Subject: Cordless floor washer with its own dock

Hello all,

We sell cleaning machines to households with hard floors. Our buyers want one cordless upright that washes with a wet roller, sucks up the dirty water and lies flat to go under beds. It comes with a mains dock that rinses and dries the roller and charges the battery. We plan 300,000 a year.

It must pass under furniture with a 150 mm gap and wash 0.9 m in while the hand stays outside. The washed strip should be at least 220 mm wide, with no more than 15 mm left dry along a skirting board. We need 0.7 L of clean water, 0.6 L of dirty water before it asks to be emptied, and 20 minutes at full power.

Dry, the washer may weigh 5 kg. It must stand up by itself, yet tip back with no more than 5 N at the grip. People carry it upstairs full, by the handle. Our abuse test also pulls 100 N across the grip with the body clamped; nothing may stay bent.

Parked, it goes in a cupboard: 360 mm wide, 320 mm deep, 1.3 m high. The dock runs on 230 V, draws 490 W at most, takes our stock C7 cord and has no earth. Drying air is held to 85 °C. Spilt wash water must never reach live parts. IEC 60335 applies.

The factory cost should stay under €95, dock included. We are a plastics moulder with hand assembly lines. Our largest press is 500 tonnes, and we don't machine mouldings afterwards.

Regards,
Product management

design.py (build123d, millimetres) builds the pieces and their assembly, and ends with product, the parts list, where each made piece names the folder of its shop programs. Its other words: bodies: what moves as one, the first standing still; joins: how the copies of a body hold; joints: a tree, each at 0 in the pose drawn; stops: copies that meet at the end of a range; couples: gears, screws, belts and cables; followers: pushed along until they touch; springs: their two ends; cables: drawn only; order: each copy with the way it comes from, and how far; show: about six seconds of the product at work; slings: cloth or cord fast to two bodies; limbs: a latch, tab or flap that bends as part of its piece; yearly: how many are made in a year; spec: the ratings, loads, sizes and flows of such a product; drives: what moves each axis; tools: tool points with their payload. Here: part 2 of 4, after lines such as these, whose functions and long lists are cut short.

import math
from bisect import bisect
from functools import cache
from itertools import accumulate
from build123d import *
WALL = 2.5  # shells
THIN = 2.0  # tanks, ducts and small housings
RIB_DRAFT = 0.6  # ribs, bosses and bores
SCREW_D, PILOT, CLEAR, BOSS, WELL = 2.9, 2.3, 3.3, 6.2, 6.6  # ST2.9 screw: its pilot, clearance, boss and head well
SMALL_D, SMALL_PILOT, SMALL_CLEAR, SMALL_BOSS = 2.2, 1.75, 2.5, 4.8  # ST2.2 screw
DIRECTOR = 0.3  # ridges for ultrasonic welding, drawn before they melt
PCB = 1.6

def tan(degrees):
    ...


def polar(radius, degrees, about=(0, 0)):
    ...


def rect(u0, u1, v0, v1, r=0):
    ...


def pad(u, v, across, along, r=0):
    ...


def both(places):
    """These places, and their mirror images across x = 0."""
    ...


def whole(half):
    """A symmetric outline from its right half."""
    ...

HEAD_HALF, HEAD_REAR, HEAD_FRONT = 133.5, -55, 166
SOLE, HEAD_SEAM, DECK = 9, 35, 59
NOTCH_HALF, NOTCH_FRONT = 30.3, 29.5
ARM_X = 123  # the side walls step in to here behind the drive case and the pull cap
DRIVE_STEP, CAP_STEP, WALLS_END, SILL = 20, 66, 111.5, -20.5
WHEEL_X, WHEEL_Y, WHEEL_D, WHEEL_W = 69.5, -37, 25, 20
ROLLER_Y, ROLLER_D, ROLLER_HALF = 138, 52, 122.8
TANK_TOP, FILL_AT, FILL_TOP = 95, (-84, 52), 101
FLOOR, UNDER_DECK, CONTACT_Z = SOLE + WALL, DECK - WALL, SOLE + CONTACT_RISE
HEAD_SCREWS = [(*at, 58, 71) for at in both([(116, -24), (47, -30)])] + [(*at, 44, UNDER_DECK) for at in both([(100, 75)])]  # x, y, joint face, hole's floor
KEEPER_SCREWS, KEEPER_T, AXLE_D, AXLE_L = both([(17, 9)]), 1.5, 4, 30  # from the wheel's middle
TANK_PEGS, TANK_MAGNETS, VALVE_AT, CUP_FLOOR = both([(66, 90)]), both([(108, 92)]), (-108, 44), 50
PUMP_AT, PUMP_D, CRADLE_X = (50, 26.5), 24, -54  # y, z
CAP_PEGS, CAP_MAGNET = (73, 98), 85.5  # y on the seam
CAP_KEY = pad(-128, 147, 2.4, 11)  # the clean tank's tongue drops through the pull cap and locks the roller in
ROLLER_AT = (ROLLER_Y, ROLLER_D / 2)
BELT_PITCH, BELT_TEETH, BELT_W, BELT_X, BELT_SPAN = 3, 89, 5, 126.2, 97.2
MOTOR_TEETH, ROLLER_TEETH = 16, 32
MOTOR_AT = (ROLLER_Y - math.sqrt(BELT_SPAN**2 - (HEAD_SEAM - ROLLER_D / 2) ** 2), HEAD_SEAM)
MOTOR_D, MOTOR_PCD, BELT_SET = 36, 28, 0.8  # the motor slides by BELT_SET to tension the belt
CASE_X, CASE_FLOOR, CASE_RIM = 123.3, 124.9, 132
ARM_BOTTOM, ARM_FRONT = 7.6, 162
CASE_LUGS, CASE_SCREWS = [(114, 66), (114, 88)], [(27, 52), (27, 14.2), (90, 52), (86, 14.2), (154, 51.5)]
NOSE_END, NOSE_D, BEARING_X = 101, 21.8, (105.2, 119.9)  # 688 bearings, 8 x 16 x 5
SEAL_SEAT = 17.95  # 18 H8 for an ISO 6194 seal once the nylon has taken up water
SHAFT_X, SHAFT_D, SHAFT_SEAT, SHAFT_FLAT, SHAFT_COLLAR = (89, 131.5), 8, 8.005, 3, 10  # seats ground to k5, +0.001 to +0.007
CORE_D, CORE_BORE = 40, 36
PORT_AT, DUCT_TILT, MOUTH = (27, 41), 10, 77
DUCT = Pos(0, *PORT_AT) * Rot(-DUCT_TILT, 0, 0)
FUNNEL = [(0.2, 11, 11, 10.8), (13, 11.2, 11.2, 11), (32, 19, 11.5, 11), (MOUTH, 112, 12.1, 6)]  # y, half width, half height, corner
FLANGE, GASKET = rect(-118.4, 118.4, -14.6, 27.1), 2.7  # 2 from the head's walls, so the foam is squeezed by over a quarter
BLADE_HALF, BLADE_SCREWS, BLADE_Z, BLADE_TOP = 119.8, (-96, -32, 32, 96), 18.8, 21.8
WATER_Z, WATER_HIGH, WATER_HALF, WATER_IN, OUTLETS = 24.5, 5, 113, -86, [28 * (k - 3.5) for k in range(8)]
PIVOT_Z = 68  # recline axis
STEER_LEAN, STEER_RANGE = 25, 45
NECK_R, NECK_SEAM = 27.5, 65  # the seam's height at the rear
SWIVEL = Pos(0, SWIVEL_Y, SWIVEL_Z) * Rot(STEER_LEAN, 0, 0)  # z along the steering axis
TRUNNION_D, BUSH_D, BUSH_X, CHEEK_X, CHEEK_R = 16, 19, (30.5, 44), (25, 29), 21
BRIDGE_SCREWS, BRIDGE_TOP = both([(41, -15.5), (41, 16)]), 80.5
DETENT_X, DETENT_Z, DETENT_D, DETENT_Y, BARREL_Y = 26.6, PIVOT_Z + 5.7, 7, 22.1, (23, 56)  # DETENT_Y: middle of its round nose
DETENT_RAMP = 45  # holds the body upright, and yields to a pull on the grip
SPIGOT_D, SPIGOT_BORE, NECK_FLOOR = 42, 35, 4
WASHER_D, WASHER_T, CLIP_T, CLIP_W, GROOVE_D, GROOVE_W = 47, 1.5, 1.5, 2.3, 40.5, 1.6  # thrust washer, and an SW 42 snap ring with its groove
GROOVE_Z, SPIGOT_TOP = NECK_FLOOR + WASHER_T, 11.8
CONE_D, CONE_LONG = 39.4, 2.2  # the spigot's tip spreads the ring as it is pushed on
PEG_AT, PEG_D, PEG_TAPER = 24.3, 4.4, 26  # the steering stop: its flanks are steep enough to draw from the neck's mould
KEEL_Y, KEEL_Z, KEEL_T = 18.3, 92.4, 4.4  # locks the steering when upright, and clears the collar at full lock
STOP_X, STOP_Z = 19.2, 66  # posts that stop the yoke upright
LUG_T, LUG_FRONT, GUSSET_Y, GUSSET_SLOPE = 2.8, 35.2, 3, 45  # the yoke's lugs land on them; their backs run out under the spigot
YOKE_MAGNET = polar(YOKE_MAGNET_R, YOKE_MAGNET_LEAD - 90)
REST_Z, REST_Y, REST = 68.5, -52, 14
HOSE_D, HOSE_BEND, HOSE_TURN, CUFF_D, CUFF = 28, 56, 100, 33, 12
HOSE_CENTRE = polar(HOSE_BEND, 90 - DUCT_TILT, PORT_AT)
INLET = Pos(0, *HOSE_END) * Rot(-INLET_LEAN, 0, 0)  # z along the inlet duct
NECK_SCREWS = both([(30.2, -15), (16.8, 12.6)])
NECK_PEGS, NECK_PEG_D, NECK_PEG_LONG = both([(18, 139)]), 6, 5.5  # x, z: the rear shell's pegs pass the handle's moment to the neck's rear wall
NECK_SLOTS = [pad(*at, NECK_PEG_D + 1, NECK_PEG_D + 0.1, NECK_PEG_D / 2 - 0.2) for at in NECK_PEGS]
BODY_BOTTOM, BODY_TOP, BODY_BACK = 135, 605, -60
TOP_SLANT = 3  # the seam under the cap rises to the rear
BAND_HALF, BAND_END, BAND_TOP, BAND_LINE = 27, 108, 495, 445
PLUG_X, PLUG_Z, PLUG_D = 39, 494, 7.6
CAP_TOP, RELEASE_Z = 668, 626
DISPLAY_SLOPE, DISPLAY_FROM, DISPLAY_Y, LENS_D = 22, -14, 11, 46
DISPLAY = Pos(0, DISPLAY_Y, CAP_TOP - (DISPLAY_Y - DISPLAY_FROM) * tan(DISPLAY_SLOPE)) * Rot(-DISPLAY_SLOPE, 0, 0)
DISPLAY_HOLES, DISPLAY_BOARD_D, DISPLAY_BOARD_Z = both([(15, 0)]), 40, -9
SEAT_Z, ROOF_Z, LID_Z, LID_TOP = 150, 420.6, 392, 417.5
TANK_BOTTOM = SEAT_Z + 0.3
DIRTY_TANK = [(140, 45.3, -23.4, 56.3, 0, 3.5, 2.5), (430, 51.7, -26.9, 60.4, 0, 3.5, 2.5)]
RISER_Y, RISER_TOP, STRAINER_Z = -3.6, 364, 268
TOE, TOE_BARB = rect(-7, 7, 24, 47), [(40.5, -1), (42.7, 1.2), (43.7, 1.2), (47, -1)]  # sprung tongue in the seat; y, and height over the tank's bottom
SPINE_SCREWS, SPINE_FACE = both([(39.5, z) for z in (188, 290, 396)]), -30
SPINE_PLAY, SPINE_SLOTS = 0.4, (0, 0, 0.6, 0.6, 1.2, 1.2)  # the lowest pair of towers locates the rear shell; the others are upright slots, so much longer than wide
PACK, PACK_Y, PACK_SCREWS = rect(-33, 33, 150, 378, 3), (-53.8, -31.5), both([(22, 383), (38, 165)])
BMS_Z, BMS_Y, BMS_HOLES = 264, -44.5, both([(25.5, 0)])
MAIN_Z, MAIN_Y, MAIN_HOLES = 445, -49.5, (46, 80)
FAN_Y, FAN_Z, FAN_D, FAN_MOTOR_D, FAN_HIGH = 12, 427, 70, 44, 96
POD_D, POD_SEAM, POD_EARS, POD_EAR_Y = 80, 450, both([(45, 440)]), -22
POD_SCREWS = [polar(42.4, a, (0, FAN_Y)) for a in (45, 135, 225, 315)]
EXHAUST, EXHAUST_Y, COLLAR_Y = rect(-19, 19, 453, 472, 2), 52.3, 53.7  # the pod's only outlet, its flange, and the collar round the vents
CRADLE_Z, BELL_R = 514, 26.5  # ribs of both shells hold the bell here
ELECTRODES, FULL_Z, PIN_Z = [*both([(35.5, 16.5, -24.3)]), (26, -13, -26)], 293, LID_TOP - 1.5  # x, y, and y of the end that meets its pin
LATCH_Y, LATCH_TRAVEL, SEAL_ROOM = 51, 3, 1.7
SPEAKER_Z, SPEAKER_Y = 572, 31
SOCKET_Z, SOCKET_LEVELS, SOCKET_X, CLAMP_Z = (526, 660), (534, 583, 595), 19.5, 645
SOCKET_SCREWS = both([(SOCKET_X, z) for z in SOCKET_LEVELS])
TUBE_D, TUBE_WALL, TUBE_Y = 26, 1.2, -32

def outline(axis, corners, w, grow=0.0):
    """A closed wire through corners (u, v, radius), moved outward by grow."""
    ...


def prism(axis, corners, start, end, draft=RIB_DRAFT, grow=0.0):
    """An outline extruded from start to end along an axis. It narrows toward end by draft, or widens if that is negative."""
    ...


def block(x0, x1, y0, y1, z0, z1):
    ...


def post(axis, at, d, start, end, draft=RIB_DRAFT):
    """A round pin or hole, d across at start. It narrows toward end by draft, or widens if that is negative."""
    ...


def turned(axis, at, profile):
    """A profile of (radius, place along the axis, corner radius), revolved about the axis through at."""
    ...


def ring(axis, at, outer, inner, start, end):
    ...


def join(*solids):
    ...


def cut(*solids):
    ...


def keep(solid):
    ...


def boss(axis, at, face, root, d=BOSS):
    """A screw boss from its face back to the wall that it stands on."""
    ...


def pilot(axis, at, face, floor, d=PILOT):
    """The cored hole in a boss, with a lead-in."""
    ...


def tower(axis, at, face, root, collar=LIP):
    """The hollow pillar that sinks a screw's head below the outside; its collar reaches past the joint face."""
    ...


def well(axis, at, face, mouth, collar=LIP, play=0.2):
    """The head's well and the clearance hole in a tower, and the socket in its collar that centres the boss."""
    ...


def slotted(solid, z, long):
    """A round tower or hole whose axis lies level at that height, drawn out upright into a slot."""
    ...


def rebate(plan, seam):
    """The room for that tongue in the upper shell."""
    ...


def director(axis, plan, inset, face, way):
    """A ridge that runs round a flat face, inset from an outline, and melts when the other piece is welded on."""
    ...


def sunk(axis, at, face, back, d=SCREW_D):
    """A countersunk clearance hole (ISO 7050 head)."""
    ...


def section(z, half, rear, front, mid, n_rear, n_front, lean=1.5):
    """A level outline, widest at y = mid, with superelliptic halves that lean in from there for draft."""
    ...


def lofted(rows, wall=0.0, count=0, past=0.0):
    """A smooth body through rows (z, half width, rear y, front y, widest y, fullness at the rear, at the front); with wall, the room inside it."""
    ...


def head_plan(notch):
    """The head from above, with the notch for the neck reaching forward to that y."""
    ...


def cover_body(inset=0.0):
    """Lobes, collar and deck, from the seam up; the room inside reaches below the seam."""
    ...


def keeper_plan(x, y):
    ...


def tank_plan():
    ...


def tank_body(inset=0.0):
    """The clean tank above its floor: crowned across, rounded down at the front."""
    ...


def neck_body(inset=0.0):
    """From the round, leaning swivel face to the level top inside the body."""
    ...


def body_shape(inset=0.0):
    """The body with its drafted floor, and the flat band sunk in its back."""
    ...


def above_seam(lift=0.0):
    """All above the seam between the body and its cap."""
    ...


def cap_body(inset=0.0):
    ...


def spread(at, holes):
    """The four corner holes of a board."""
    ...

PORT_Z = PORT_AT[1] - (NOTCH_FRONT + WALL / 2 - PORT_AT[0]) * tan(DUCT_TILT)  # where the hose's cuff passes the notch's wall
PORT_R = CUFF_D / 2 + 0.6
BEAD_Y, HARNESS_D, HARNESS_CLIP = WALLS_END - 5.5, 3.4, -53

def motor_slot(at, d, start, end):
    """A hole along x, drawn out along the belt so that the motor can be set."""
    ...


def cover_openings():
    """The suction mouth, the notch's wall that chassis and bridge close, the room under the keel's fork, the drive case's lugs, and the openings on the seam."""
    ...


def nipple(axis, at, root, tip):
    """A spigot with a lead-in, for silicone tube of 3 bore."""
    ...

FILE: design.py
def make_head_cover():
    cup_x, cup_y = VALVE_AT
    with BuildPart() as cover:
        join(cover_body())
        cut(cover_body(WALL), rebate(head_plan(NOTCH_FRONT), HEAD_SEAM))
        join(*[(boss("z", (x, y), face, 90) & cover_body(WALL / 2)).solid() for x, y, face, _ in HEAD_SCREWS])
        fork = [(2, KEEL_Y + 1.2, 1), (2, KEEL_Y - 4), (4, KEEL_Y - 6), (8, KEEL_Y - 6, 2), (22, NOTCH_FRONT + 1.5)]
        join(prism("z", whole(fork), KEEL_Z, KEEL_Z + 3, 0))  # the neck's keel enters this fork
        join(prism("z", pad(CRADLE_X - 3, PUMP_AT[0], 1.6, 24), PUMP_AT[1] + 14.6, UNDER_DECK + 0.5, -RIB_DRAFT))  # holds the pump's cradle down
        join(*[prism("z", pad(x, 100.6, 1.6, 5.2), 43, UNDER_DECK + 0.5, -RIB_DRAFT) for x in (-50, 50)])  # hold the duct down, behind its flange
        join(post("z", (cup_x, cup_y + 3), 2.4, CUP_FLOOR - 0.5, CUP_FLOOR + 3.5), nipple("z", (cup_x, cup_y - 1), CUP_FLOOR - 2, CUP_FLOOR - 9.5))  # valve pin, outlet
        cut(post("z", (cup_x, cup_y - 1), 1.7, CUP_FLOOR + 0.5, CUP_FLOOR - 10), *[pilot("z", (x, y), face, floor) for x, y, face, floor in HEAD_SCREWS])
        cut(*cover_openings(), post("z", VALVE_AT, 15.7, DECK + 0.2, DECK - 1.4, 32))  # with the lead-in for the tank's O-ring
    return cover.part


def detent_bore(x, more=0.0):
    return prism("y", pad(x, DETENT_Z, DETENT_D, DETENT_D, 0.3), BARREL_Y[0] - 1, BARREL_Y[1] - 2 + more, 0.55, 0.4 + more)


def make_trunnion_bridge():
    """Caps both trunnions, holds the detents and closes the wall over the hose."""
    top, rear, front, barrel = PIVOT_Z + 3, SILL + 0.3, NOTCH_FRONT + 0.4, DETENT_Z - PIVOT_Z
    with BuildPart() as bridge:
        join(prism("z", rect(-46, 46, rear, front + 5, 2), PIVOT_Z, top))
        join(prism("z", rect(-33.2, 33.2, rear + 0.3, front + 2.4), top - 1, BRIDGE_TOP))
        join(*[prism("x", [(-12.2, PIVOT_Z + 1, 0), (12.2, PIVOT_Z + 1, 0), (12, PIVOT_Z + 12, 10), (-12, PIVOT_Z + 12, 10)], side * 32, side * BUSH_X[1],
                     0) for side in (1, -1)])
        cut(prism("z", rect(-BUSH_X[0], BUSH_X[0], rear - 2, front), PIVOT_Z - 0.1, BRIDGE_TOP + 1, -RIB_DRAFT))
        for x in (DETENT_X, -DETENT_X):
            shape = [(x - barrel - 0.1, PIVOT_Z, 0), (x + barrel + 0.1, PIVOT_Z, 0), (x + barrel, DETENT_Z + barrel, 2), (x - barrel, DETENT_Z + barrel, 2)]
            join((prism("y", shape, 20, 60, 0) & prism("z", rect(-40, 40, *BARREL_Y), PIVOT_Z - 0.1, 90)).solid())
        join(prism("z", rect(-PORT_R - 0.2, PORT_R + 0.2, front, front + 2.2), PIVOT_Z, PORT_Z + 6),
             *[post("z", at, BOSS, top - 1, PIVOT_Z + 9.5) for at in BRIDGE_SCREWS])
        cut(post("x", (0, PIVOT_Z), BUSH_D + 0.1, -50, 50, 0), post("y", (0, PORT_Z), 2 * PORT_R, 20, 40, 0),
            *[pilot("z", at, PIVOT_Z, PIVOT_Z + 8.2) for at in BRIDGE_SCREWS])
        cut(*[detent_bore(x) for x in (DETENT_X, -DETENT_X)])
    return bridge.part


def make_trunnion_bush():
    long, bore, outer, taper = BUSH_X[1] - BUSH_X[0], TRUNNION_D / 2 + 0.06, BUSH_D / 2 + 0.06, 0.13
    with BuildPart() as bush:
        join(turned("z", (0, 0), [(bore + 0.5, -1.2), (12, -1.2), (12, 0), (outer, 0), (outer - taper, long - 0.4), (outer - 0.5, long), (bore, long),
                                  (bore + taper, -0.8)]))
    return bush.part


DETENT_LONG = 13
DETENT_SPRING = BARREL_Y[1] - 2 - DETENT_Y - DETENT_LONG


def make_detent():
    """Square, so that its half-round nose bears on the whole width of the yoke's cheek."""
    r = DETENT_D / 2
    with BuildPart() as detent:
        join(prism("x", [(-r, DETENT_LONG), (-r + 0.13, -r + 0.1, r - 0.2), (r - 0.13, -r + 0.1, r - 0.2), (r, DETENT_LONG)], -r, r, 0))
        keep(prism("z", pad(0, 0, DETENT_D, 9), DETENT_LONG, -r - 1))
        cut(post("z", (0, 0), 3.8, DETENT_LONG + 1, -1))
    return detent.part


def make_spring(outer, wire, long):
    with BuildPart() as spring:
        join(ring("z", (0, 0), outer, outer - 2 * wire, 0, long))
    return spring.part


def make_detent_spring():
    return make_spring(6.8, 1, DETENT_SPRING)


# ---------------------------------------------------------------- suction mouth and water
def funnel(wall=0.0):
    """The air's way from the mouth to the hose, or with wall, the outside of it."""
    flare = (1, 1, 1.1, 2.6)
    return Solid.make_loft([outline("y", rect(-wide - wall * f, wide + wall * f, -high - wall, high + wall, r + wall), y - 0.45 * wall * (y > 20)) for (y, wide, high, r),
                            f in zip(FUNNEL, flare)], ruled=True)


WATER_PLAN = pad(0, WATER_Z, 2 * WATER_HALF, WATER_HIGH, 2)


def make_suction_duct():
    back = MOUTH - THIN
    with BuildPart() as duct:
        join(funnel(THIN), prism("y", FLANGE, MOUTH, back, 0))
        join(*[boss("y", (x, BLADE_Z), back - 5.5, back + 0.5, SMALL_BOSS) for x in BLADE_SCREWS], nipple("y", (WATER_IN, WATER_Z), back + 0.5, back - 7.5))
        join(director("y", WATER_PLAN, 0.65, MOUTH, 1),
             *[prism("y", pad(x, WATER_Z, 8, WATER_HIGH - 2.8), MOUTH - 0.5, MOUTH + 1.5) for x in (-105, 0, 105)])  # weld, and locate, the distributor
        cut(funnel(), post("y", (WATER_IN, WATER_Z), 1.7, MOUTH + 0.5, back - 8), *[pilot("y", (x, BLADE_Z), MOUTH, back - 4.3, SMALL_PILOT) for x in BLADE_SCREWS])
    return duct.part


GASKET_RIM, GASKET_T = [(u + math.copysign(GASKET, u), v + math.copysign(GASKET, v), 2.2) for u, v, _ in FLANGE], 3


def make_mouth_gasket():
    """Closed-cell foam round the duct's flange: it keeps the roller's spray out of the head."""
    with BuildPart() as gasket:
        join(prism("z", GASKET_RIM, 0, GASKET_T, 0))
        cut(prism("z", FLANGE, -1, GASKET_T + 1, 0))
    return gasket.part


COMB_T, BLADE_T, BLADE_LOW, BLADE_TIP, APRON = 1.2, 0.8, 13.9, 89.4, -4  # the comb's apron leaves a slot 8 high over the squeegee


def make_comb():
    low, teeth = FUNNEL[-1][2] + 0.2, [4 * k for k in range(-29, 30)]
    with BuildPart() as comb:
        join(prism("y", rect(-BLADE_HALF, BLADE_HALF, APRON, BLADE_TOP), MOUTH, MOUTH + COMB_T, 0))
        join(*[prism("y", rect(x - 1, x + 1, low + 0.1, BLADE_LOW - 0.1), MOUTH + COMB_T, BLADE_TIP - 1.2) for x in teeth])
        cut(*[post("y", (x, BLADE_Z), SMALL_CLEAR, MOUTH - 1, MOUTH + 3, 0) for x in BLADE_SCREWS])
    return comb.part


def make_scraper():
    back = MOUTH + COMB_T
    angle = [(back, BLADE_TOP), (back, BLADE_LOW, 2 * BLADE_T), (BLADE_TIP, BLADE_LOW), (BLADE_TIP, BLADE_LOW + BLADE_T), (back + BLADE_T, BLADE_LOW + BLADE_T, BLADE_T),
             (back + BLADE_T, BLADE_TOP)]
    with BuildPart() as scraper:
        join(prism("x", angle, -BLADE_HALF, BLADE_HALF, 0))
        cut(*[post("y", (x, BLADE_Z), SMALL_CLEAR, back - 1, back + 2, 0) for x in BLADE_SCREWS])
    return scraper.part


def distributor_body(inset=0.0):
    return prism("y", WATER_PLAN, MOUTH + DIRECTOR - inset, MOUTH + 12 - inset, RIB_DRAFT, -inset)


def make_distributor():
    with BuildPart() as distributor:
        join(distributor_body())
        cut(distributor_body(1.3), *[post("y", (x, WATER_Z), 1, MOUTH + 9, MOUTH + 13, 0) for x in OUTLETS])
    return distributor.part


SQUEEGEE = [(BEAD_Y - 4, FLOOR + 0.6), (BEAD_Y - 3, FLOOR), (BEAD_Y - 0.1, FLOOR), (BEAD_Y - 0.1, FLOOR + 0.8), (BEAD_Y + 1.1, FLOOR + 0.8), (BEAD_Y + 2.7, FLOOR),
            (WALLS_END, FLOOR), (WALLS_END, SOLE), (WALLS_END - 7, SOLE), (WALLS_END - 7, SOLE - 1.3), (WALLS_END - 0.5, SOLE - 1.3), (WALLS_END + 5.5, 0),
            (WALLS_END + 7, 0), (WALLS_END + 1.5, SOLE - 1), (WALLS_END + 1.5, FLOOR + 1.3), (BEAD_Y + 1.5, FLOOR + 2.1), (BEAD_Y - 4, FLOOR + 2.1)]  # y, z


def make_squeegee():
    with BuildPart() as squeegee:
        join(prism("x", SQUEEGEE, -BLADE_HALF, BLADE_HALF, 0))
    return squeegee.part


def make_pump_cradle():
    with BuildPart() as cradle:
        join(prism("z", pad(0, 0, 30, 30, 3), -6, 6, 0))
        cut(post("z", (0, 0), PUMP_D - 0.7, -7, 7, 0))
    return cradle.part


# ---------------------------------------------------------------- roller and its drive
def arm_plan(rear):
    return [(rear + 0.6, ARM_BOTTOM, 3), (ARM_FRONT, ARM_BOTTOM, 21), (ARM_FRONT, DECK - 0.3, 5), (rear + 0.6, DECK - 0.3, 3)]


MOTOR_SCREWS = [polar(MOTOR_PCD / 2, a, MOTOR_AT) for a in (85, 175, 265, 355)]


def make_drive_case():
    near, far = BEARING_X
    with BuildPart() as case:
        join(prism("x", arm_plan(DRIVE_STEP), CASE_RIM, CASE_X))
        cut(prism("x", arm_plan(DRIVE_STEP), CASE_RIM + 0.1, CASE_FLOOR, RIB_DRAFT, -1.5))
        join(post("x", ROLLER_AT, NOSE_D, CASE_X + 0.5, NOSE_END), *[boss("x", at, CASE_RIM, CASE_FLOOR - 0.5, SMALL_BOSS) for at in CASE_SCREWS])
        join(*[prism("x", rect(y - 4.8, y + 4.8, HEAD_SEAM - 0.06, HEAD_SEAM + 2.86), CASE_X + 0.5, x - 5, 0.55) for x, y in CASE_LUGS])
        cut(turned("x", ROLLER_AT, [(0, NOSE_END - 1), (9.4, NOSE_END - 1), (9.4, NOSE_END), (SEAL_SEAT / 2, NOSE_END + 0.7), (SEAL_SEAT / 2, near - 0.1), (8.09, near - 0.1),
                                    (8.04, near + 5), (7, near + 5), (7.1, far), (8.04, far), (8.09, CASE_FLOOR - 0.4), (8.4, CASE_FLOOR), (8.4, CASE_FLOOR + 1), (0, CASE_FLOOR + 1)]))
        cut(motor_slot(MOTOR_AT, 18.2, CASE_X - 1, CASE_FLOOR + 1), *[motor_slot(at, 3.3, CASE_X - 1, CASE_FLOOR + 1) for at in MOTOR_SCREWS])
        cut(*[pilot("x", at, CASE_RIM, CASE_FLOOR, SMALL_PILOT) for at in CASE_SCREWS], *[post("z", at, CLEAR, HEAD_SEAM - 1, HEAD_SEAM + 4, 0) for at in CASE_LUGS])
    return case.part


def make_drive_cover():
    with BuildPart() as cover:
        join(prism("x", arm_plan(DRIVE_STEP), CASE_RIM, HEAD_HALF, 0))
        cut(*[sunk("x", at, HEAD_HALF, CASE_RIM - 1, SMALL_D) for at in CASE_SCREWS], motor_slot(MOTOR_AT, 19, CASE_RIM - 1, CASE_RIM + 0.55))  # and room for the pulley's flange
    return cover.part


def pitch_radius(teeth):
    return teeth * BELT_PITCH / (2 * math.pi)


def flat_bore(d, flat, start, end):
    """A D-shaped bore along z."""
    return post("z", (0, 0), d, start, end, 0).cut(block(flat, d, -d, d, start - 1, end + 1)).solid()


def toothed(teeth, start, end):
    """GT3 teeth of 3 pitch, along z."""
    tip = pitch_radius(teeth) - 0.38
    with BuildPart() as wheel:
        with BuildSketch(Plane.XY.offset(start)) as profile:
            Circle(tip)
            with PolarLocations(tip + 0.7, teeth):
                SlotCenterToCenter(2, 2, mode=Mode.SUBTRACT)
            fillet([v for v in profile.vertices() if math.hypot(v.X, v.Y) > tip - 0.01], 0.15)
        extrude(amount=end - start)
    return wheel.part


def flange_d(teeth):
    return 2 * pitch_radius(teeth) + 1.8


MOTOR_BORE, ROLLER_BORE = (5.97, 2.49), (SHAFT_D - 0.03, SHAFT_FLAT - 0.01)  # diameter, flat


def pulley(teeth, flange, bore):
    """Teeth from z = 0 to the belt's width, with one flange."""
    with BuildPart() as wheel:
        add(toothed(teeth, -0.05, BELT_W + 0.05))
        join(post("z", (0, 0), flange_d(teeth), flange, flange + math.copysign(0.8, flange), 0))
        cut(flat_bore(*bore, -2, 8))
    return wheel.part


def make_motor_pulley():
    return pulley(MOTOR_TEETH, BELT_W + 0.05, MOTOR_BORE)


def make_roller_pulley():
    with BuildPart() as wheel:
        add(pulley(ROLLER_TEETH, -0.05, ROLLER_BORE))
        cut(turned("z", (0, 0), [(7.2, BELT_W + 1), (7.6, 3.6), (11, 3.6), (11.4, BELT_W + 1)]))
    return wheel.part


SHAFT_FLATS = [(SHAFT_X[0], NOSE_END - 1), (BELT_X - 0.85, SHAFT_X[1])]
SHAFT_TAPPED, SHAFT_DRILLED = 6.5, 9  # M3 in the dog's end


def make_drive_shaft():
    (start, end), (near, far), r = SHAFT_X, BEARING_X, SHAFT_SEAT / 2
    with BuildPart() as shaft:
        join(turned("z", (0, 0), [(0, start), (r - 0.4, start), (r, start + 0.4), (r, near + 5), (SHAFT_COLLAR / 2, near + 5), (SHAFT_COLLAR / 2, far), (r, far),
                                  (r, end - 0.4), (r - 0.4, end), (0, end)]))
        cut(block(SHAFT_FLAT, 5, -5, 5, start - 1, SHAFT_FLATS[0][1]), block(SHAFT_FLAT, 5, -5, 5, SHAFT_FLATS[1][0], end + 1))
        cut(turned("z", (0, 0), [(0, start - 1), (1.5, start - 1), (1.5, start + SHAFT_TAPPED), (1.25, start + SHAFT_TAPPED), (1.25, start + SHAFT_DRILLED),
                                 (0, start + SHAFT_DRILLED + 0.75)]))
    return shaft.part


DOG_LONG, DOG_END, VANE, VANES = 11, 1.5, 3, 6  # the cup has twice as many slots; pointed ends turn the roller into one


def make_drive_dog():
    with BuildPart() as dog:
        join(post("z", (0, 0), 13, DOG_LONG, -DOG_END))
        pointed = prism("x", whole([(0.15, -1), (VANE / 2 - 0.1, 1.2), (VANE / 2, DOG_LONG)]), 4, 12, 0) & post("z", (0, 0), 22.8, DOG_LONG, -2)
        join(*[pointed.rotate(Axis.Z, 360 * k / VANES) for k in range(VANES)])
        cut(post("z", (0, 0), SHAFT_D + 0.3, DOG_LONG, 0, 0.55) & prism("z", rect(-6, SHAFT_FLAT + 0.14, -6, 6), DOG_LONG, 0, 0.55), post("z", (0, 0), 3.3, 1, -3, 0))
    return dog.part


def roller_end():
    """The flange and skirt that both ends of the roller share: z = 0 is the roller's end, and the core lies toward -z."""
    return turned("z", (0, 0), [(8, 0), (CORE_D / 2, 0), (CORE_D / 2, -1.8), (CORE_BORE / 2 - 0.03, -1.8), (CORE_BORE / 2 - 0.16, -14), (CORE_BORE / 2 - 1.7, -14),
                                (CORE_BORE / 2 - 1.85, -1.8), (8, -1.8)])


DOG_ROOM = DOG_END + 2.7  # for the screw's head
CUP_DEEP = ROLLER_HALF - SHAFT_X[0] + DOG_ROOM


def make_roller_cup():
    top, step = -CUP_DEEP + DOG_ROOM + DOG_LONG, 180 / VANES
    ribs = turned("z", (0, 0), [(8.4, -CUP_DEEP - 0.5), (12.4, -CUP_DEEP - 0.5), (12.4, top), (8.6, top)])
    slot = prism("x", whole([(VANE / 2 + 0.08, -CUP_DEEP - 1), (VANE / 2 + 0.22, top - 3), (VANE / 2 + 1.7, top + 0.1)]), 6, 14, 0)
    with BuildPart() as cup:
        join(roller_end(), post("z", (0, 0), 27.8, -1, -CUP_DEEP - 1.8))
        cut(post("z", (0, 0), 24, 1, -CUP_DEEP))
        join(*ribs.cut(*[slot.rotate(Axis.Z, k * step) for k in range(2 * VANES)]).solids())
    return cup.part


def make_roller_plug():
    with BuildPart() as plug:
        join(roller_end(), post("z", (0, 0), 20, -1, -10))
        cut(turned("z", (0, 0), [(0, 1), (8.4, 1), (8.4, 0), (8.09, -0.6), (8.04, -6), (7, -6), (6.8, -8.2), (0, -8.2)]))
    return plug.part


def make_roller_core():
    with BuildPart() as core:
        join(ring("x", (0, 0), CORE_D, CORE_BORE, 1.8 - ROLLER_HALF, ROLLER_HALF - 1.8))
    return core.part


def make_roller_pile():
    with BuildPart() as pile:
        join(turned("x", (0, 0), [(CORE_D / 2 + 0.02, -ROLLER_HALF), (ROLLER_D / 2, -ROLLER_HALF, 2), (ROLLER_D / 2, ROLLER_HALF, 2), (CORE_D / 2 + 0.02, ROLLER_HALF)]))
    return pile.part


PULL_AT = (119, 42)  # finger dish and tab


def pull_cap_body(inset=0.0):
    shell = prism("x", arm_plan(CAP_STEP), -CASE_X + inset, -HEAD_HALF + inset, RIB_DRAFT, -inset)
    return shell.cut(post("x", PULL_AT, 18 + 2 * inset, -HEAD_HALF + 5.5 + inset, -HEAD_HALF - 1, -12)).solid()

def make_pull_cap():
    skin = -HEAD_HALF + 1.5
    with BuildPart() as cap:
        join(pull_cap_body())
        cut(pull_cap_body(THIN))
        join(prism("x", pad(*PULL_AT, 2.4, 21), -HEAD_HALF + 6, -HEAD_HALF + 0.4))  # tab
        join(turned("x", ROLLER_AT, [(0, skin), (5.2, skin), (5.1, -ROLLER_HALF + 1), (3.96, -ROLLER_HALF + 1), (3.96, -ROLLER_HALF + 6.4), (3.6, -ROLLER_HALF + 7),
                                     (0, -ROLLER_HALF + 7)]))  # axle
        join(*[post("x", (at, HEAD_SEAM), 7.4, skin, -ARM_X + 6) for at in CAP_PEGS], post("x", (CAP_MAGNET, HEAD_SEAM), 13.4, skin, -CASE_X))
        join(*[prism("x", rect(y - 0.6, y + 0.6, ARM_BOTTOM + 1, DECK - 1.3), -CASE_X, skin, -RIB_DRAFT) for y in (*CAP_PEGS, ROLLER_Y)])  # brace the pegs and the axle
        cut(post("x", ROLLER_AT, 4.4, -ROLLER_HALF + 8, skin + 0.5), *[post("x", (at, HEAD_SEAM), 3.8, -ARM_X + 7, skin + 0.5) for at in CAP_PEGS])
        cut(turned("x", (CAP_MAGNET, HEAD_SEAM), [(0, -ARM_X), (5.05, -ARM_X), (5.05, -ARM_X - 3), (4.2, -ARM_X - 3), (4.1, skin + 0.5), (0, skin + 0.5)]))
        cut(prism("z", CAP_KEY, DECK - 4, DECK, 0, 0.15))
    return cap.part


# ---------------------------------------------------------------- wheels and contacts
def make_wheel_hub():
    half, bore = WHEEL_W / 2, AXLE_D / 2 + 0.12
    side = [(bore + 0.1, half), (3.9, half), (4, 1), (8.1, 1), (8.2, half - 0.5), (9.9, half - 0.5)]
    with BuildPart() as hub:
        join(turned("z", (0, 0), [(bore, 0), *side, (10, 0), *[(r, -z) for r, z in side[::-1]]]))
    return hub.part


def make_wheel_tread():
    half, r = WHEEL_W / 2 - 0.5, WHEEL_D / 2
    with BuildPart() as tread:
        join(turned("z", (0, 0), [(10, 0), (9.9, half), (r - 0.2, half, 2), (r, 0), (r - 0.2, -half, 2), (9.9, -half)]))
    return tread.part


def make_axle_keeper():
    with BuildPart() as keeper:
        join(prism("z", keeper_plan(0, 0), 0, KEEPER_T, 0))
        cut(prism("z", rect(-10.7, 10.7, -9, 14, 1), -1, 3, 0), *[sunk("z", at, 0, 3, SMALL_D) for at in KEEPER_SCREWS])
    return keeper.part


CONTACT = [(0, -1), (3.1, -1), (3.3, -0.8), (3.3, 0), (1.5, 0), (1.5, 8), (0, 8)]  # r, z


def make_charging_contact():
    with BuildPart() as contact:
        join(turned("z", (0, 0), CONTACT))
    return contact.part


# ---------------------------------------------------------------- clean tank
PLATE = (14, 18, 0.8)  # steel for the magnets


def make_tank_floor():
    top, lip = DECK + THIN, HEAD_FRONT - 0.1
    with BuildPart() as floor:
        join(prism("z", tank_plan(), DECK, top, 0))
        join(prism("z", tank_plan(), top - 0.5, top + 1.5, 0, -THIN - 0.2).cut(prism("z", tank_plan(), top - 1, top + 2, 0, -THIN - 1.5)).solid())  # locates the top
        join(prism("z", rect(-ARM_X, ARM_X, lip - 2.2, lip), DECK + 0.5, 38))  # splash lip in front of the roller
        join(*[post("z", at, 13.4, top - 0.5, DECK + 9.3, 5) for at in TANK_PEGS], director("z", tank_plan(), THIN / 2, top, 1))
        join(prism("z", CAP_KEY, DECK + 0.5, DECK - 3), prism("z", CAP_KEY, DECK - 3, DECK - 5, 20, -0.04))
        cut(*[post("z", at, 9.6, DECK - 1, DECK + 7.3, 5) for at in TANK_PEGS], post("z", VALVE_AT, 12.1, DECK - 1, top + 5, 0))
        cut(*[prism("z", pad(*at, *PLATE[:2], 2), DECK - 1, DECK + PLATE[2], 0, 0.15) for at in TANK_MAGNETS])
    return floor.part


FILL_D, FILL_RIM = 26, 97  # the cap's flap is flat


def make_tank_top():
    with BuildPart() as tank:
        join(tank_body())
        cut(tank_body(THIN), block(-150, 150, 0, 200, DECK, DECK + THIN + DIRECTOR))
        join(post("z", FILL_AT, FILL_D + 4.4, FILL_RIM, 88, -RIB_DRAFT).cut(tank_body(THIN / 2)).solid())
        cut(post("z", FILL_AT, FILL_D, FILL_RIM + 1, 85))
    return tank.part


def make_fill_cap():
    """A plug with a flap to lift it by; the pinhole lets air in."""
    top, r = FILL_TOP - FILL_RIM - 1.5, FILL_D / 2
    with BuildPart() as cap:
        join(prism("z", [(-37, -7, 5), (-12, -18, 16), (22, -18, 17), (22, 18, 17), (-12, 18, 16), (-37, 7, 5)], 0, top, 0))
        join(turned("z", (0, 0), [(r - 2, 0.5), (r + 0.35, 0.5), (r + 0.35, -6), (r - 0.5, -7), (r - 2, -7)]), prism("z", pad(-33.5, 0, 3, 9, 1.2), top - 0.5, top + 1.5, 0),
             ring("z", (4, 0), 26, 22, top - 0.5, top + 1.5))
        cut(post("z", (4, 0), 1.3, -1, 4, 0))
    return cap.part


def make_tank_plate():
    with BuildPart() as plate:
        join(prism("z", pad(0, 0, *PLATE[:2], 2), 0, PLATE[2], 0))
    return plate.part


# ================================================================ neck
HARNESS_WAY = 145  # round the swivel's bore
HOSE_WAY_D, HOSE_WAY_Z, HOSE_WAY_LEAN = HOSE_D + 4, -6.3, 50  # the hose leaves the bore to the rear when the body lies flat
YOKE_PLAN = [(-28.8, -NECK_R, 27), (28.8, -NECK_R, 27), (28.8, NECK_R, 3), (-28.8, NECK_R, 3)]


def make_yoke():
    """Drawn with z along the steering axis, and z = 0 on the swivel face."""
    upright = SWIVEL.inverse() * Pos(0, 0, PIVOT_Z)
    land, touch = STOP_Z - PIVOT_Z, polar(0.07 - DETENT_D / 2, DETENT_RAMP, (DETENT_Y, DETENT_Z - PIVOT_Z))
    foot, crest = polar(2.7, DETENT_RAMP + 90, touch), polar(0.8, DETENT_RAMP - 90, touch)
    flank, groove = polar(4, -77, crest), (GROOVE_Z, GROOVE_Z + GROOVE_W)
    behind_lugs = block(-40, 40, -10, 60, -40, 0).moved(Pos(0, GUSSET_Y) * Rot(-GUSSET_SLOPE, 0, 0))
    spigot = lambda z: (SPIGOT_D / 2 + max(GROOVE_Z - z, 0) * tan(RIB_DRAFT), z)
    with BuildPart() as yoke:
        for side in (1, -1):
            join(post("x", (0, 0), 2 * CHEEK_R, side * (CHEEK_X[0] - 1), side * CHEEK_X[1], 0).moved(upright))
        cut(prism("x", [(*foot, 1), (*crest, 1), flank, (30, flank[1]), (30, 30), (foot[0], 30)], -40, 40, 0).moved(upright))  # the detents' ramp
        keep(block(-50, 50, -50, 50, -50, 0))
        cut(cheek_room())
        join(prism("z", YOKE_PLAN, 0, -10).cut(prism("z", YOKE_PLAN, -3, -11, -RIB_DRAFT, -3.05)).solid())
        join(*[prism("z", rect(x - LUG_T / 2, x + LUG_T / 2, GUSSET_Y + 1, LUG_FRONT), 0, -30).cut(behind_lugs, block(-40, 40, -40, 60, -40, land).moved(upright)).solid()
               for x in (STOP_X, -STOP_X)])  # lugs that stop it upright
        join(turned("z", (0, 0), [(17, -1), spigot(-1), spigot(groove[0]), (GROOVE_D / 2, groove[0]), (GROOVE_D / 2, groove[1]), spigot(groove[1]),
                                  spigot(SPIGOT_TOP - CONE_LONG), (CONE_D / 2, SPIGOT_TOP), (17, SPIGOT_TOP)]))
        join(post("z", (0, PEG_AT), PEG_D, 0, 1.8, PEG_TAPER))  # steering stop
        for side in (1, -1):
            journal = [(0, side * 28), (TRUNNION_D / 2, side * 28), (TRUNNION_D / 2, side * (BUSH_X[1] + 0.4)), (TRUNNION_D / 2 - 0.6, side * (BUSH_X[1] + 1)),
                       (0, side * (BUSH_X[1] + 1))]
            join(turned("x", (0, 0), journal).moved(upright))
            cut(post("x", (0, 0), 11, side * 46, side * 24).moved(upright))
        cut(post("z", (0, 0), SPIGOT_BORE, -4, SPIGOT_TOP + 1), post("x", YOKE_MAGNET, 4.1, -CHEEK_X[0] + 1, -CHEEK_X[1] - 1, 0).moved(upright))  # hose and harness; magnet
        cut(post("z", (0, 0), HOSE_WAY_D, 0, -45, 0).moved(Pos(0, 0, HOSE_WAY_Z) * Rot(-HOSE_WAY_LEAN, 0, 0)))  # arch in the skirt and the bore's rear edge
        join(*[prism("z", rect(13.7, 18.2, side * (HARNESS_D / 2 + 0.1), side * (HARNESS_D / 2 + 1.5), 0.5), -3, 4).rotate(Axis.Z, HARNESS_WAY)
               for side in (1, -1)])  # keep the hose off the harness
    return yoke.part


def cheek_room():
    """The room between the cheeks, with its draft."""
    return prism("z", rect(-CHEEK_X[0], CHEEK_X[0], -60, 60), -36, 1)


def seat_slab(low, high):
    """A slab parallel to the dirty tank's seat, which falls to the front by its draft."""
    fall = 90 * tan(RIB_DRAFT)
    return prism("x", [(-90, SEAT_Z + low + fall), (90, SEAT_Z + low - fall), (90, SEAT_Z + high - fall), (-90, SEAT_Z + high + fall)], -90, 90, 0)


def above_swivel(lift):
    return block(-99, 99, -99, 99, lift, 150).moved(SWIVEL)


REST_PEG = (0, 72.5)


def make_neck():
    swing, wide, deep = STEER_RANGE - math.degrees(0.15 / PEG_AT), PEG_D / 2 + 0.15, 2.05
    narrow = wide - deep * tan(PEG_TAPER)
    with BuildPart() as neck:
        join(neck_body())
        keep(above_swivel(0))
        join(prism("z", rect(-KEEL_T / 2, KEEL_T / 2, 5, KEEL_Y + 0.6), 149, KEEL_Z))  # keel
        join(*[post("z", at, BOSS + 0.2, 149, 138.3) for at in NECK_SCREWS])
        cut((neck_body(WALL) & above_swivel(NECK_FLOOR)).solid(), seat_slab(-WALL, 30))
        flanks = Face(outline("y", [(PEG_AT - wide - 0.5, -1), (PEG_AT + wide + 0.5, -1), (PEG_AT + narrow, deep), (PEG_AT - narrow, deep)], 0))
        ends = [post("z", polar(PEG_AT, 90 + a), 2 * wide + 0.96, -1, deep - 0.01, PEG_TAPER) for a in (swing, -swing)]
        for room in (post("z", (0, 0), SPIGOT_D + 0.3, -1, NECK_FLOOR + 0.5, 0), Solid.revolve(flanks, 2 * swing, Axis.Z).rotate(Axis.Z, 90 - swing), *ends):  # bore, and the stop's arc
            cut(room.moved(SWIVEL))
        cut(*[pilot("z", at, SEAT_Z - WALL + 0.2, 139.5) for at in NECK_SCREWS], post("y", REST_PEG, 4, -38, -50, 0))
        cut(block(-27, 27, RISER_Y - 5.6, RISER_Y + 3.8, SEAT_Z - WALL - THIN, 150))  # the inlet duct's ears
        cut(prism("z", rect(-11, 1, -60, -50), 138, 150, -RIB_DRAFT))  # leads
        cut(*[prism("y", slot, BODY_BACK + 3 * WALL, BODY_BACK, -RIB_DRAFT) for slot in NECK_SLOTS])
    return neck.part


def make_thrust_washer():
    with BuildPart() as washer:
        join(ring("z", (0, 0), WASHER_D, SPIGOT_D + 0.3, 0, WASHER_T))
    return washer.part


def make_neck_rest():
    """The block that lands on the chassis when the body lies flat."""
    low, high = REST_Z - REST / 2, REST_Z + REST / 2
    with BuildPart() as rest:
        join(prism("x", [(REST_Y, low, 1), (-42, low), (-42, high), (REST_Y + 5, high, 1), (REST_Y, REST_Z + 1, 2)], -REST / 2, REST / 2, 0))
        keep(prism("z", whole([(2.4, REST_Y), (REST / 2, REST_Y + 5.5), (REST / 2, -40)]), low - 1, high + 1, 0))  # clears the head at full lock
        cut(post("z", (0, 0), 2 * NECK_R + 0.1, -10, 20, -1.2).moved(SWIVEL))
        join(post("y", REST_PEG, 3.9, -47, -41.2, 0))
    return rest.part


def make_hose():
    """Wire-reinforced stretch hose with a push-on cuff at each end."""
    ribs, start = 20, 270 - DUCT_TILT
    def hoop(share, r):
        angle = start - HOSE_TURN * share
        return Wire.make_circle(r, Plane((0, *polar(HOSE_BEND, angle, HOSE_CENTRE)), x_dir=(1, 0, 0), z_dir=(0, *polar(1, angle - 90))))
    wave = [((k + f) / ribs, r) for k in range(ribs) for f, r in ((0, -2), (0.35, 0), (0.65, 0))] + [(1, -2)]
    with BuildPart() as hose:
        join(Solid.make_loft([hoop(f, HOSE_D / 2 + r) for f, r in wave], ruled=True))
        cuff = [(0, -0.6), (CUFF_D / 2, -0.6), (CUFF_D / 2, CUFF), (13.7, CUFF), (12.8, CUFF - 2), (12.8, 0.2), (0, 0.2)]
        join(turned("y", (0, 0), cuff).moved(DUCT), turned("z", (0, 0), cuff).moved(INLET))
        cut(Solid.revolve(Face(hoop(-0.02, 11)), HOSE_TURN * 1.04, Axis((0, *HOSE_CENTRE), (-1, 0, 0))))
    return hose.part


def make_inlet_duct():
    """Drawn with z along its axis; its flange lies under the seat."""
    upright = INLET.inverse()
    with BuildPart() as duct:
        join(post("z", (0, 0), 33, 0, 60, 0), prism("z", pad(0, 0, 51, 7.4), 0, 60, 0))
        keep(seat_slab(-WALL - THIN, -WALL).moved(upright))
        join(post("z", (0, 0), 26.2, 0.2, 45, -RIB_DRAFT))
        cut(post("z", (0, 0), 22, -1, 50, -RIB_DRAFT), seat_slab(-WALL, 40).moved(upright))
    return duct.part


def make_inlet_seal():
    with BuildPart() as seal:
        join(turned("z", (0, 0), [(13, 0), (16.4, 0), (16.4, WALL), (15, WALL + 0.9), (13.8, WALL + 0.9), (13, WALL)]))
    return seal.part


# ================================================================ body
def wall_y(x, z, side, inset=WALL):
    """Where the inside of the rear (-1) or front (1) wall lies, at that x and height."""
    hits = body_shape(inset).find_intersection_points(Axis((x, 0, z), (0, side, 0)))
    return max((p.Y for p, _ in hits), key=lambda y: y * side)


def on_wall(*solids):
    """Bosses and ribs, ended in the middle of the shell's wall."""
    return (Compound(list(solids)) & body_shape(WALL / 2)).solids()


MAIN_SCREWS = spread((0, MAIN_Z), MAIN_HOLES)
SHOULDER_SCREWS = both([(PLUG_X, PLUG_Z)])
HARNESS_X = -7.5
CAP_LEDGE = (36.8, 595.5, 597.5)  # x, underside, top


def bell_seat():
    return post("z", (0, FAN_Y), 2 * BELL_R + 0.2, CRADLE_Z - 3, CRADLE_Z + 3, 0)


def neck_peg(at):
    """Hollow, with a lead-in."""
    r, root = NECK_PEG_D / 2, BODY_BACK + WALL
    tip, taper = root + NECK_PEG_LONG, NECK_PEG_LONG * tan(RIB_DRAFT)
    return turned("y", at, [(r / 2, root - 0.5), (r, root - 0.5), (r - taper, tip - 1.5), (r - 0.6, tip), (r / 2 + 2 * taper, tip)])


def make_rear_shell():
    posts = [*[(at, SPINE_FACE, BOSS) for at in SPINE_SCREWS], *[(at, PACK_Y[1] - THIN, BOSS) for at in PACK_SCREWS], *[(at, POD_EAR_Y, BOSS) for at in POD_EARS],
             *[(at, TUBE_Y - WALL, BOSS) for at in SOCKET_SCREWS], *[(at, MAIN_Y, SMALL_BOSS) for at in MAIN_SCREWS]]
    ribs = [prism("y", pad(x, z, 14, 1.4), PACK_Y[0], -62, -RIB_DRAFT) for x, z in both([(17, z) for z in (170, 230, 298, 358)])]  # the battery lies on these
    ribs += [prism("y", pad(x, PACK[0][1] - 0.9, 10, 1.4), -44, -62, -RIB_DRAFT) for x in (-33.5, 33.5)]
    ribs += [prism("y", pad(HARNESS_X + side * (HARNESS_D / 2 + 0.65), z, 1.2, 6), PACK_Y[0] - 0.5, -62, -RIB_DRAFT) for side in (1, -1) for z in (200, 330)]  # grip the harness
    ribs += [prism("y", rect(side * CAP_LEDGE[0], side * 42, *CAP_LEDGE[1:]), 0, -14, -RIB_DRAFT) for side in (1, -1)]
    socket = post("z", (0, TUBE_Y), TUBE_D + 2 * WALL + 0.25, SOCKET_Z[0], BODY_TOP, 0)
    ribs += [prism("y", pad(0, z, 90, 1.4), TUBE_Y - WALL - 0.1, -62, -RIB_DRAFT).cut(socket).solid() for z in SOCKET_LEVELS]  # saddles from wall to wall carry the handle
    ribs += [prism("y", rect(side * 21, side * 46, CRADLE_Z - 0.55, CRADLE_Z + 0.55), -0.5, -62, -RIB_DRAFT).cut(bell_seat()).solid() for side in (1, -1)]
    with BuildPart() as shell:
        join(body_shape())
        cut(body_shape(WALL))
        keep(block(-90, 90, -90, 0, 100, 700))
        cut(above_seam(), prism("z", whole([(24.9, BODY_BACK + WALL), (27.3, -52), (28.9, -42), (29.4, 3)]), 130, 140, 0))
        join(prism("y", whole([(BAND_HALF - 0.5, BAND_END, BAND_HALF - 1), (BAND_HALF - 0.5, BODY_BOTTOM + 2.5, 0)]), BODY_BACK, BODY_BACK + WALL, 0))  # the band runs on over the neck
        join(*[neck_peg(at) for at in NECK_PEGS])
        join(*on_wall(*[boss("y", at, face, -70, d) for at, face, d in posts], *[tower("y", at, 0, -60) for at in SHOULDER_SCREWS], *ribs))
        cut(*[pilot("y", at, face, wall_y(abs(at[0]) + 1, at[1], -1), PILOT if d == BOSS else SMALL_PILOT) for at, face, d in posts],
            *[well("y", at, 0, -62) for at in SHOULDER_SCREWS])
        cut(block(-BAND_HALF + 0.5, BAND_HALF - 0.5, BODY_BACK - 1, BODY_BACK + 0.3, BAND_LINE - 0.4, BAND_LINE + 0.4))
    return shell.part


def below_roof(lift=0.0):
    """All under the roof of the dirty tank's bay, with draft toward the front."""
    return prism("x", [(-90, 100), (90, 100), (90, ROOF_Z + lift - 90 * tan(0.55)), (-90, ROOF_Z + lift + 90 * tan(0.55))], -90, 90, 0)


VENTS = [(x, z) for x in (-9.7, 9.7) for z in (455, 460, 465, 470)]


def make_front_cover():
    ledges = [prism("y", rect(side * CAP_LEDGE[0], side * 42, *CAP_LEDGE[1:]), 0, 14, -RIB_DRAFT) for side in (1, -1)]
    collar = turned("y", (0, SPEAKER_Z), [(12.6, SPEAKER_Y), (14.2, SPEAKER_Y), (14.4, 50), (12.4, 50)])
    exhaust = prism("y", EXHAUST, COLLAR_Y, 62, -RIB_DRAFT, 2.1).cut(prism("y", EXHAUST, COLLAR_Y - 1, 63, RIB_DRAFT, 0.4)).solid()
    shelves = [prism("y", rect(side * x0, side * x1, ROOF_TOP + 0.35, ROOF_TOP + 1.75), y, y + 30, -RIB_DRAFT)
               for side in (1, -1) for x0, x1, y in ((44, 60, 14), (9, 26, 52.6))]  # hold the pod's plate down against the outlet seal
    cradle = prism("y", pad(0, CRADLE_Z, 26, 1.4), 34, 50, -RIB_DRAFT).cut(bell_seat()).solid()
    with BuildPart() as cover:
        join(body_shape())
        cut(body_shape(WALL))
        keep(block(-90, 90, 0, 90, 400, 700))
        cut(above_seam(), below_roof(SEAL_ROOM))
        join(*on_wall(*[boss("y", at, 0, 60) for at in SHOULDER_SCREWS], collar, exhaust, cradle, *ledges, *shelves))
        cut(*[pilot("y", at, 0, wall_y(PLUG_X + 1, PLUG_Z + 1, 1)) for at in SHOULDER_SCREWS], *[prism("y", pad(x, z, 17.8, 3.4, 1.4), COLLAR_Y, 63) for x, z in VENTS])
        cut(*[post("y", polar(r, a, (0, SPEAKER_Z)), 1.8, 38, 46, 0) for r, count in ((0, 1), (4.5, 6), (9, 12)) for a in range(0, 360, 360 // count)])
    return cover.part


def make_screw_plug():
    """Closes a shoulder screw's well; its top follows the shell's slope."""
    with BuildPart() as plug:
        join(turned("z", (0, 0), [(0, -9), (PLUG_D / 2 - 0.4, -9), (PLUG_D / 2 + 0.2, -8), (PLUG_D / 2 + 0.2, 6), (0, 6)]))
        cut(block(-20, 20, -20, 20, 0, 20).rotate(Axis.Y, 52))
    return plug.part


@cache
def dirty_tank_body(inset=0.0):
    return lofted(DIRTY_TANK, inset)


BAY_GAP, BAY_WALL = 0.6, 2.2


def make_spine():
    """The trough behind the dirty tank, its seat, and the chin under it."""
    bay, behind = dirty_tank_body(-BAY_GAP), dirty_tank_body(-BAY_GAP - BAY_WALL)
    with BuildPart() as spine:
        join((body_shape() & block(-90, 90, 0, 90, 100, 170)).cut(seat_slab(0, 40)).solid())
        cut((body_shape(WALL) & seat_slab(-30, -WALL)).solid())
        trough = (behind & block(-90, 90, -90, 0, 100, 440)).fuse((body_shape(WALL + 0.2) & block(-90, 90, -THIN, 0, 140, 440)).solid(),
                                                                  *[slotted(tower("y", at, SPINE_FACE, -12), at[1], long) for at, long in zip(SPINE_SCREWS, SPINE_SLOTS)],
                                                                  *[boss("y", (x, PIN_Z), end - 8, -15, 8) for x, _, end in ELECTRODES])
        join((trough & seat_slab(-WALL, 300) & below_roof()).cut((bay & seat_slab(0, 300)).solid()).solid())
        cut(*[slotted(well("y", at, SPINE_FACE, -8, play=SPINE_PLAY), at[1], long) for at, long in zip(SPINE_SCREWS, SPINE_SLOTS)])
        cut(post("z", (0, RISER_Y), 32.2, SEAT_Z - 5, SEAT_Z + 2, 0))
        cut(*[sunk("z", at, SEAT_Z - at[1] * tan(RIB_DRAFT) - 0.05, SEAT_Z - 4) for at in NECK_SCREWS])
        cut(*[post("y", (x, PIN_Z), 5, -40, -15, 0) for x, *_ in ELECTRODES])  # the level pins
        cut(prism("z", TOE, SEAT_Z - 4, SEAT_Z + 1, 0, 1.2).cut(prism("z", TOE, SEAT_Z - 5, SEAT_Z + 2, 0), block(-20, 20, 0, TOE[0][1], 0, 200)).solid())
        join(prism("x", [(y, TANK_BOTTOM + z) for y, z in TOE_BARB], TOE[0][0], TOE[1][0], 0))  # clicks into the tank's bottom
        cut(prism("z", whole([(26.4, -1), (17.6, 12.6), (7, 17), (2.8, 17.4), (2.6, KEEL_Y + 1.1)]), 130, 139, 0))  # the neck and its keel
    return spine.part


# ---------------------------------------------------------------- battery
def pack_body(inset=0.0):
    rounded = prism("z", whole([(PACK[1][0] - 0.2, PACK_Y[0], 4), (PACK[1][0] + 0.2, -20)]), 100, 400, 0, -inset)
    return (prism("y", PACK, PACK_Y[1] + inset, PACK_Y[0] - 1, RIB_DRAFT, -inset) & rounded).solid()


BMS_SCREWS = [(x, BMS_Z + z) for x, z in BMS_HOLES]


def make_battery_case():
    floor = PACK_Y[0] + 1.5
    with BuildPart() as case:
        join(pack_body(), *[prism("y", pad(x, z, 12, 12, 0.9), PACK_Y[1], PACK_Y[1] - THIN, 0) for x, z in PACK_SCREWS])
        cut(pack_body(1.5), *[post("y", at, CLEAR, PACK_Y[1] + 1, PACK_Y[1] - 3, 0) for at in PACK_SCREWS])
        join(*[boss("y", at, BMS_Y, floor - 0.5, SMALL_BOSS) for at in BMS_SCREWS])
        cut(*[pilot("y", at, BMS_Y, floor, SMALL_PILOT) for at in BMS_SCREWS], prism("y", pad(0, BMS_Z, 22, 12, 2), floor + 1, PACK_Y[0] - 1, 0))  # the leads leave here
    return case.part


def make_battery_lid():
    with BuildPart() as lid:
        join(prism("y", PACK, PACK_Y[1] + DIRECTOR, PACK_Y[1] + 1.5, 0), director("y", PACK, 0.75, PACK_Y[1] + DIRECTOR, -1))
        join(*[prism("y", pad(x, BMS_Z, 1.2, 30), PACK_Y[1] + 0.5, PACK_Y[1] - 1.5, 0) for x in (-30.7, 30.7)])
    return lid.part


CELL_PAD, CELL_PAD_T = pad(0, 0, 54, 84, 3), 4  # open-cell, squeezed to 2.8; the cells may swell by a tenth


def make_cell_pad():
    with BuildPart() as foam:
        join(prism("z", CELL_PAD, 0, CELL_PAD_T, 0))
    return foam.part


# ---------------------------------------------------------------- fan pod
ROOF_TOP = ROOF_Z + 0.3 + WALL


def roof_ramp():
    """The lead-in that presses the outlet seal down as the tank goes in."""
    low = ROOF_TOP - WALL
    return prism("x", [(44, low), (60, low + 1.7), (60, low - 1), (44, low - 1)], -60, 60, 0)


def make_pod_base():
    """The roof over the dirty tank, and the cup that the fan stands in."""
    low, (ear_x, ear_z) = ROOF_TOP - WALL, POD_EARS[0]
    with BuildPart() as pod:
        join(Solid.extrude(Face(section(low, 55, -29.5, 57.5, 0, 3.5, 2.5)), (0, 0, WALL)))
        for side in (1, -1):  # each ear is one side of a triangle of webs on the cup
            join(prism("z", rect(side * 18, side * (ear_x + 4.5), POD_EAR_Y - 0.2, POD_EAR_Y + 2.4), low + 1, ear_z + 5))
            join(prism("z", rect(side * 37.6, side * 39.6, POD_EAR_Y + 1, FAN_Y - 2), low + 1, ear_z + 5))
        cut(post("z", (0, FAN_Y), POD_D - 2, ROOF_TOP, POD_SEAM, 0))
        join(turned("z", (0, FAN_Y), [(POD_D / 2 - 2.4, low + 1), (POD_D / 2, low + 1), (POD_D / 2 - 0.3, POD_SEAM), (POD_D / 2 - 2.1, POD_SEAM)]))
        join(*[boss("z", at, POD_SEAM, low + 1) for at in POD_SCREWS])
        cut(*[pilot("z", at, POD_SEAM, ROOF_TOP) for at in POD_SCREWS], *[post("y", at, CLEAR, POD_EAR_Y - 2, POD_EAR_Y + 4, 0) for at in POD_EARS])
        cut(*[prism("z", pad(5.6 * k, FAN_Y, 4, 30 - 3 * k * k, 1.5), low - 1, low + 4, 0) for k in range(-2, 3)])  # inlet grille
        cut(block(-6.5, 6.5, LATCH_Y + 2.4, 60, low - 1, low + 4), roof_ramp())  # the tank's latch rises here
    return pod.part


def bell_body(inset=0.0):
    top, r = FAN_Z + FAN_HIGH + 2 + THIN, POD_D / 2 - 0.2
    return turned("z", (0, FAN_Y), [(0, POD_SEAM - inset), (r - inset, POD_SEAM - inset), (r - 0.3 - inset, 475 - 0.6 * inset), (27 - inset, 483 - 0.6 * inset),
                                    (26.3 - inset, top - inset), (0, top - inset)])


def exhaust_port(end):
    return prism("y", EXHAUST, FAN_Y + 26, end, -RIB_DRAFT, -0.15)


def make_pod_bell():
    """Shut but for its snout, which leads the wet air straight to the vents; the fan's mount seals the opening for the terminals."""
    top = FAN_Z + FAN_HIGH + 2
    snout = prism("z", rect(-EXHAUST[1][0] - 2.8, EXHAUST[1][0] + 2.8, 30, EXHAUST_Y + 0.13), POD_SEAM, EXHAUST[2][1] + WALL)
    with BuildPart() as bell:
        join(bell_body(), snout, *[post("z", at, 9, POD_SEAM, POD_SEAM + WALL, 0) for at in POD_SCREWS])
        cut(bell_body(THIN), *[post("z", at, CLEAR, POD_SEAM - 1, POD_SEAM + 4, 0) for at in POD_SCREWS])
        cut(exhaust_port(EXHAUST_Y + 1), post("z", (0, FAN_Y), 30, top - 1, top + 4, 0))
    return bell.part


EXHAUST_SEAL, EXHAUST_SEAL_T = [pad(0, 0, 2 * EXHAUST[1][0] + 2 * rim, EXHAUST[2][1] - EXHAUST[0][1] + 2 * rim, 2 + rim) for rim in (2.5, 0)], 2  # foam, squeezed to 1.4


def make_exhaust_seal():
    with BuildPart() as seal:
        join(prism("z", EXHAUST_SEAL[0], 0, EXHAUST_SEAL_T, 0))
        cut(prism("z", EXHAUST_SEAL[1], -1, EXHAUST_SEAL_T + 1, 0))
    return seal.part


LINER_TOP = POD_SEAM + 2.5 - FAN_Z


def make_fan_gasket():
    """Its thin liner seals the pod's seam."""
    low, r, wall = ROOF_TOP - FAN_Z, FAN_D / 2, POD_D / 2 - 2
    with BuildPart() as gasket:
        join(turned("z", (0, 0), [(17, low), (wall - 0.3, low), (wall + 0.05, LINER_TOP), (wall - 1.1, LINER_TOP), (wall - 1.5, 9), (r - 0.7, 9), (r - 0.7, 0.8), (17, 0.8)]))
    return gasket.part


def make_fan_mount():
    r = FAN_MOTOR_D / 2
    with BuildPart() as mount:
        join(turned("z", (0, 0), [(15, -0.5), (r - 0.4, -0.5), (r - 0.4, -9), (r + 2.5, -9), (r + 2.4, 2), (15, 2)]))
    return mount.part


# ---------------------------------------------------------------- cap and tube socket
def make_cap():
    x, under, _ = CAP_LEDGE
    leg = [(x - 0.2, BODY_TOP + 3), (x - 0.2, under - 0.1), (x + 0.5, under - 0.1), (x + 0.5, under - 1), (x - 0.6, under - 4), (x - 1.7, under - 4),
           (x - 1.9, BODY_TOP + 3)]
    with BuildPart() as cap:
        join(cap_body())
        cut(cap_body(WALL))
        join(*[(prism("z", rect(side * (x - 1.9), side * 42, -3.5, 3.5), BODY_TOP - 1, 650, -RIB_DRAFT) & cap_body(WALL / 2)).solid() for side in (1, -1)])
        guides = [(u, side, wall_y(10, BODY_TOP, side) - side * 0.25) for u in (9, -9) for side in (1, -1)]  # ribs whose ends enter the body and locate the cap
        join(*[(prism("z", rect(u - 0.85, u + 0.85, y - side * 4, y + side * 6), BODY_TOP - 4, 667, -RIB_DRAFT) & cap_body(WALL / 2)).solid() for u, side, y in guides])
        keep(above_seam())
        join(*[prism("z", rect(u - 0.8, u + 0.8, y - side * 3.8, y), BODY_TOP - y * tan(TOP_SLANT) + 1, BODY_TOP - y * tan(TOP_SLANT) - 3) for u, side, y in guides])
        for side in (1, -1):  # snap legs
            join(prism("y", [(side * u, z) for u, z in leg], -3.5, 3.5, 0) & prism("z", rect(-45, 45, -3.1, 3.1), under - 5, BODY_TOP + 4, -RIB_DRAFT))
        cut(post("z", (0, TUBE_Y), TUBE_D + 0.5, 660, 672, 0), post("y", (0, RELEASE_Z), 4.5, -50, -60, 0))
        cut(turned("z", (0, 0), [(0, -3.2), (LENS_D / 2 - 1.55, -3.2), (LENS_D / 2 + 0.55, 1), (0, 1)]).moved(DISPLAY))
    return cap.part


def make_lens():
    r = LENS_D / 2
    with BuildPart() as lens:
        join(turned("z", (0, 0), [(0, -WALL), (r - 1.25, -WALL), (r - 0.35, -0.7), (r - 0.35, 0), (0, 0)]))
        join(*[boss("z", at, DISPLAY_BOARD_Z + PCB, 0.5 - WALL, SMALL_BOSS) for at in DISPLAY_HOLES])
        cut(*[pilot("z", at, DISPLAY_BOARD_Z + PCB, -1.8, SMALL_PILOT) for at in DISPLAY_HOLES])
    return lens.part
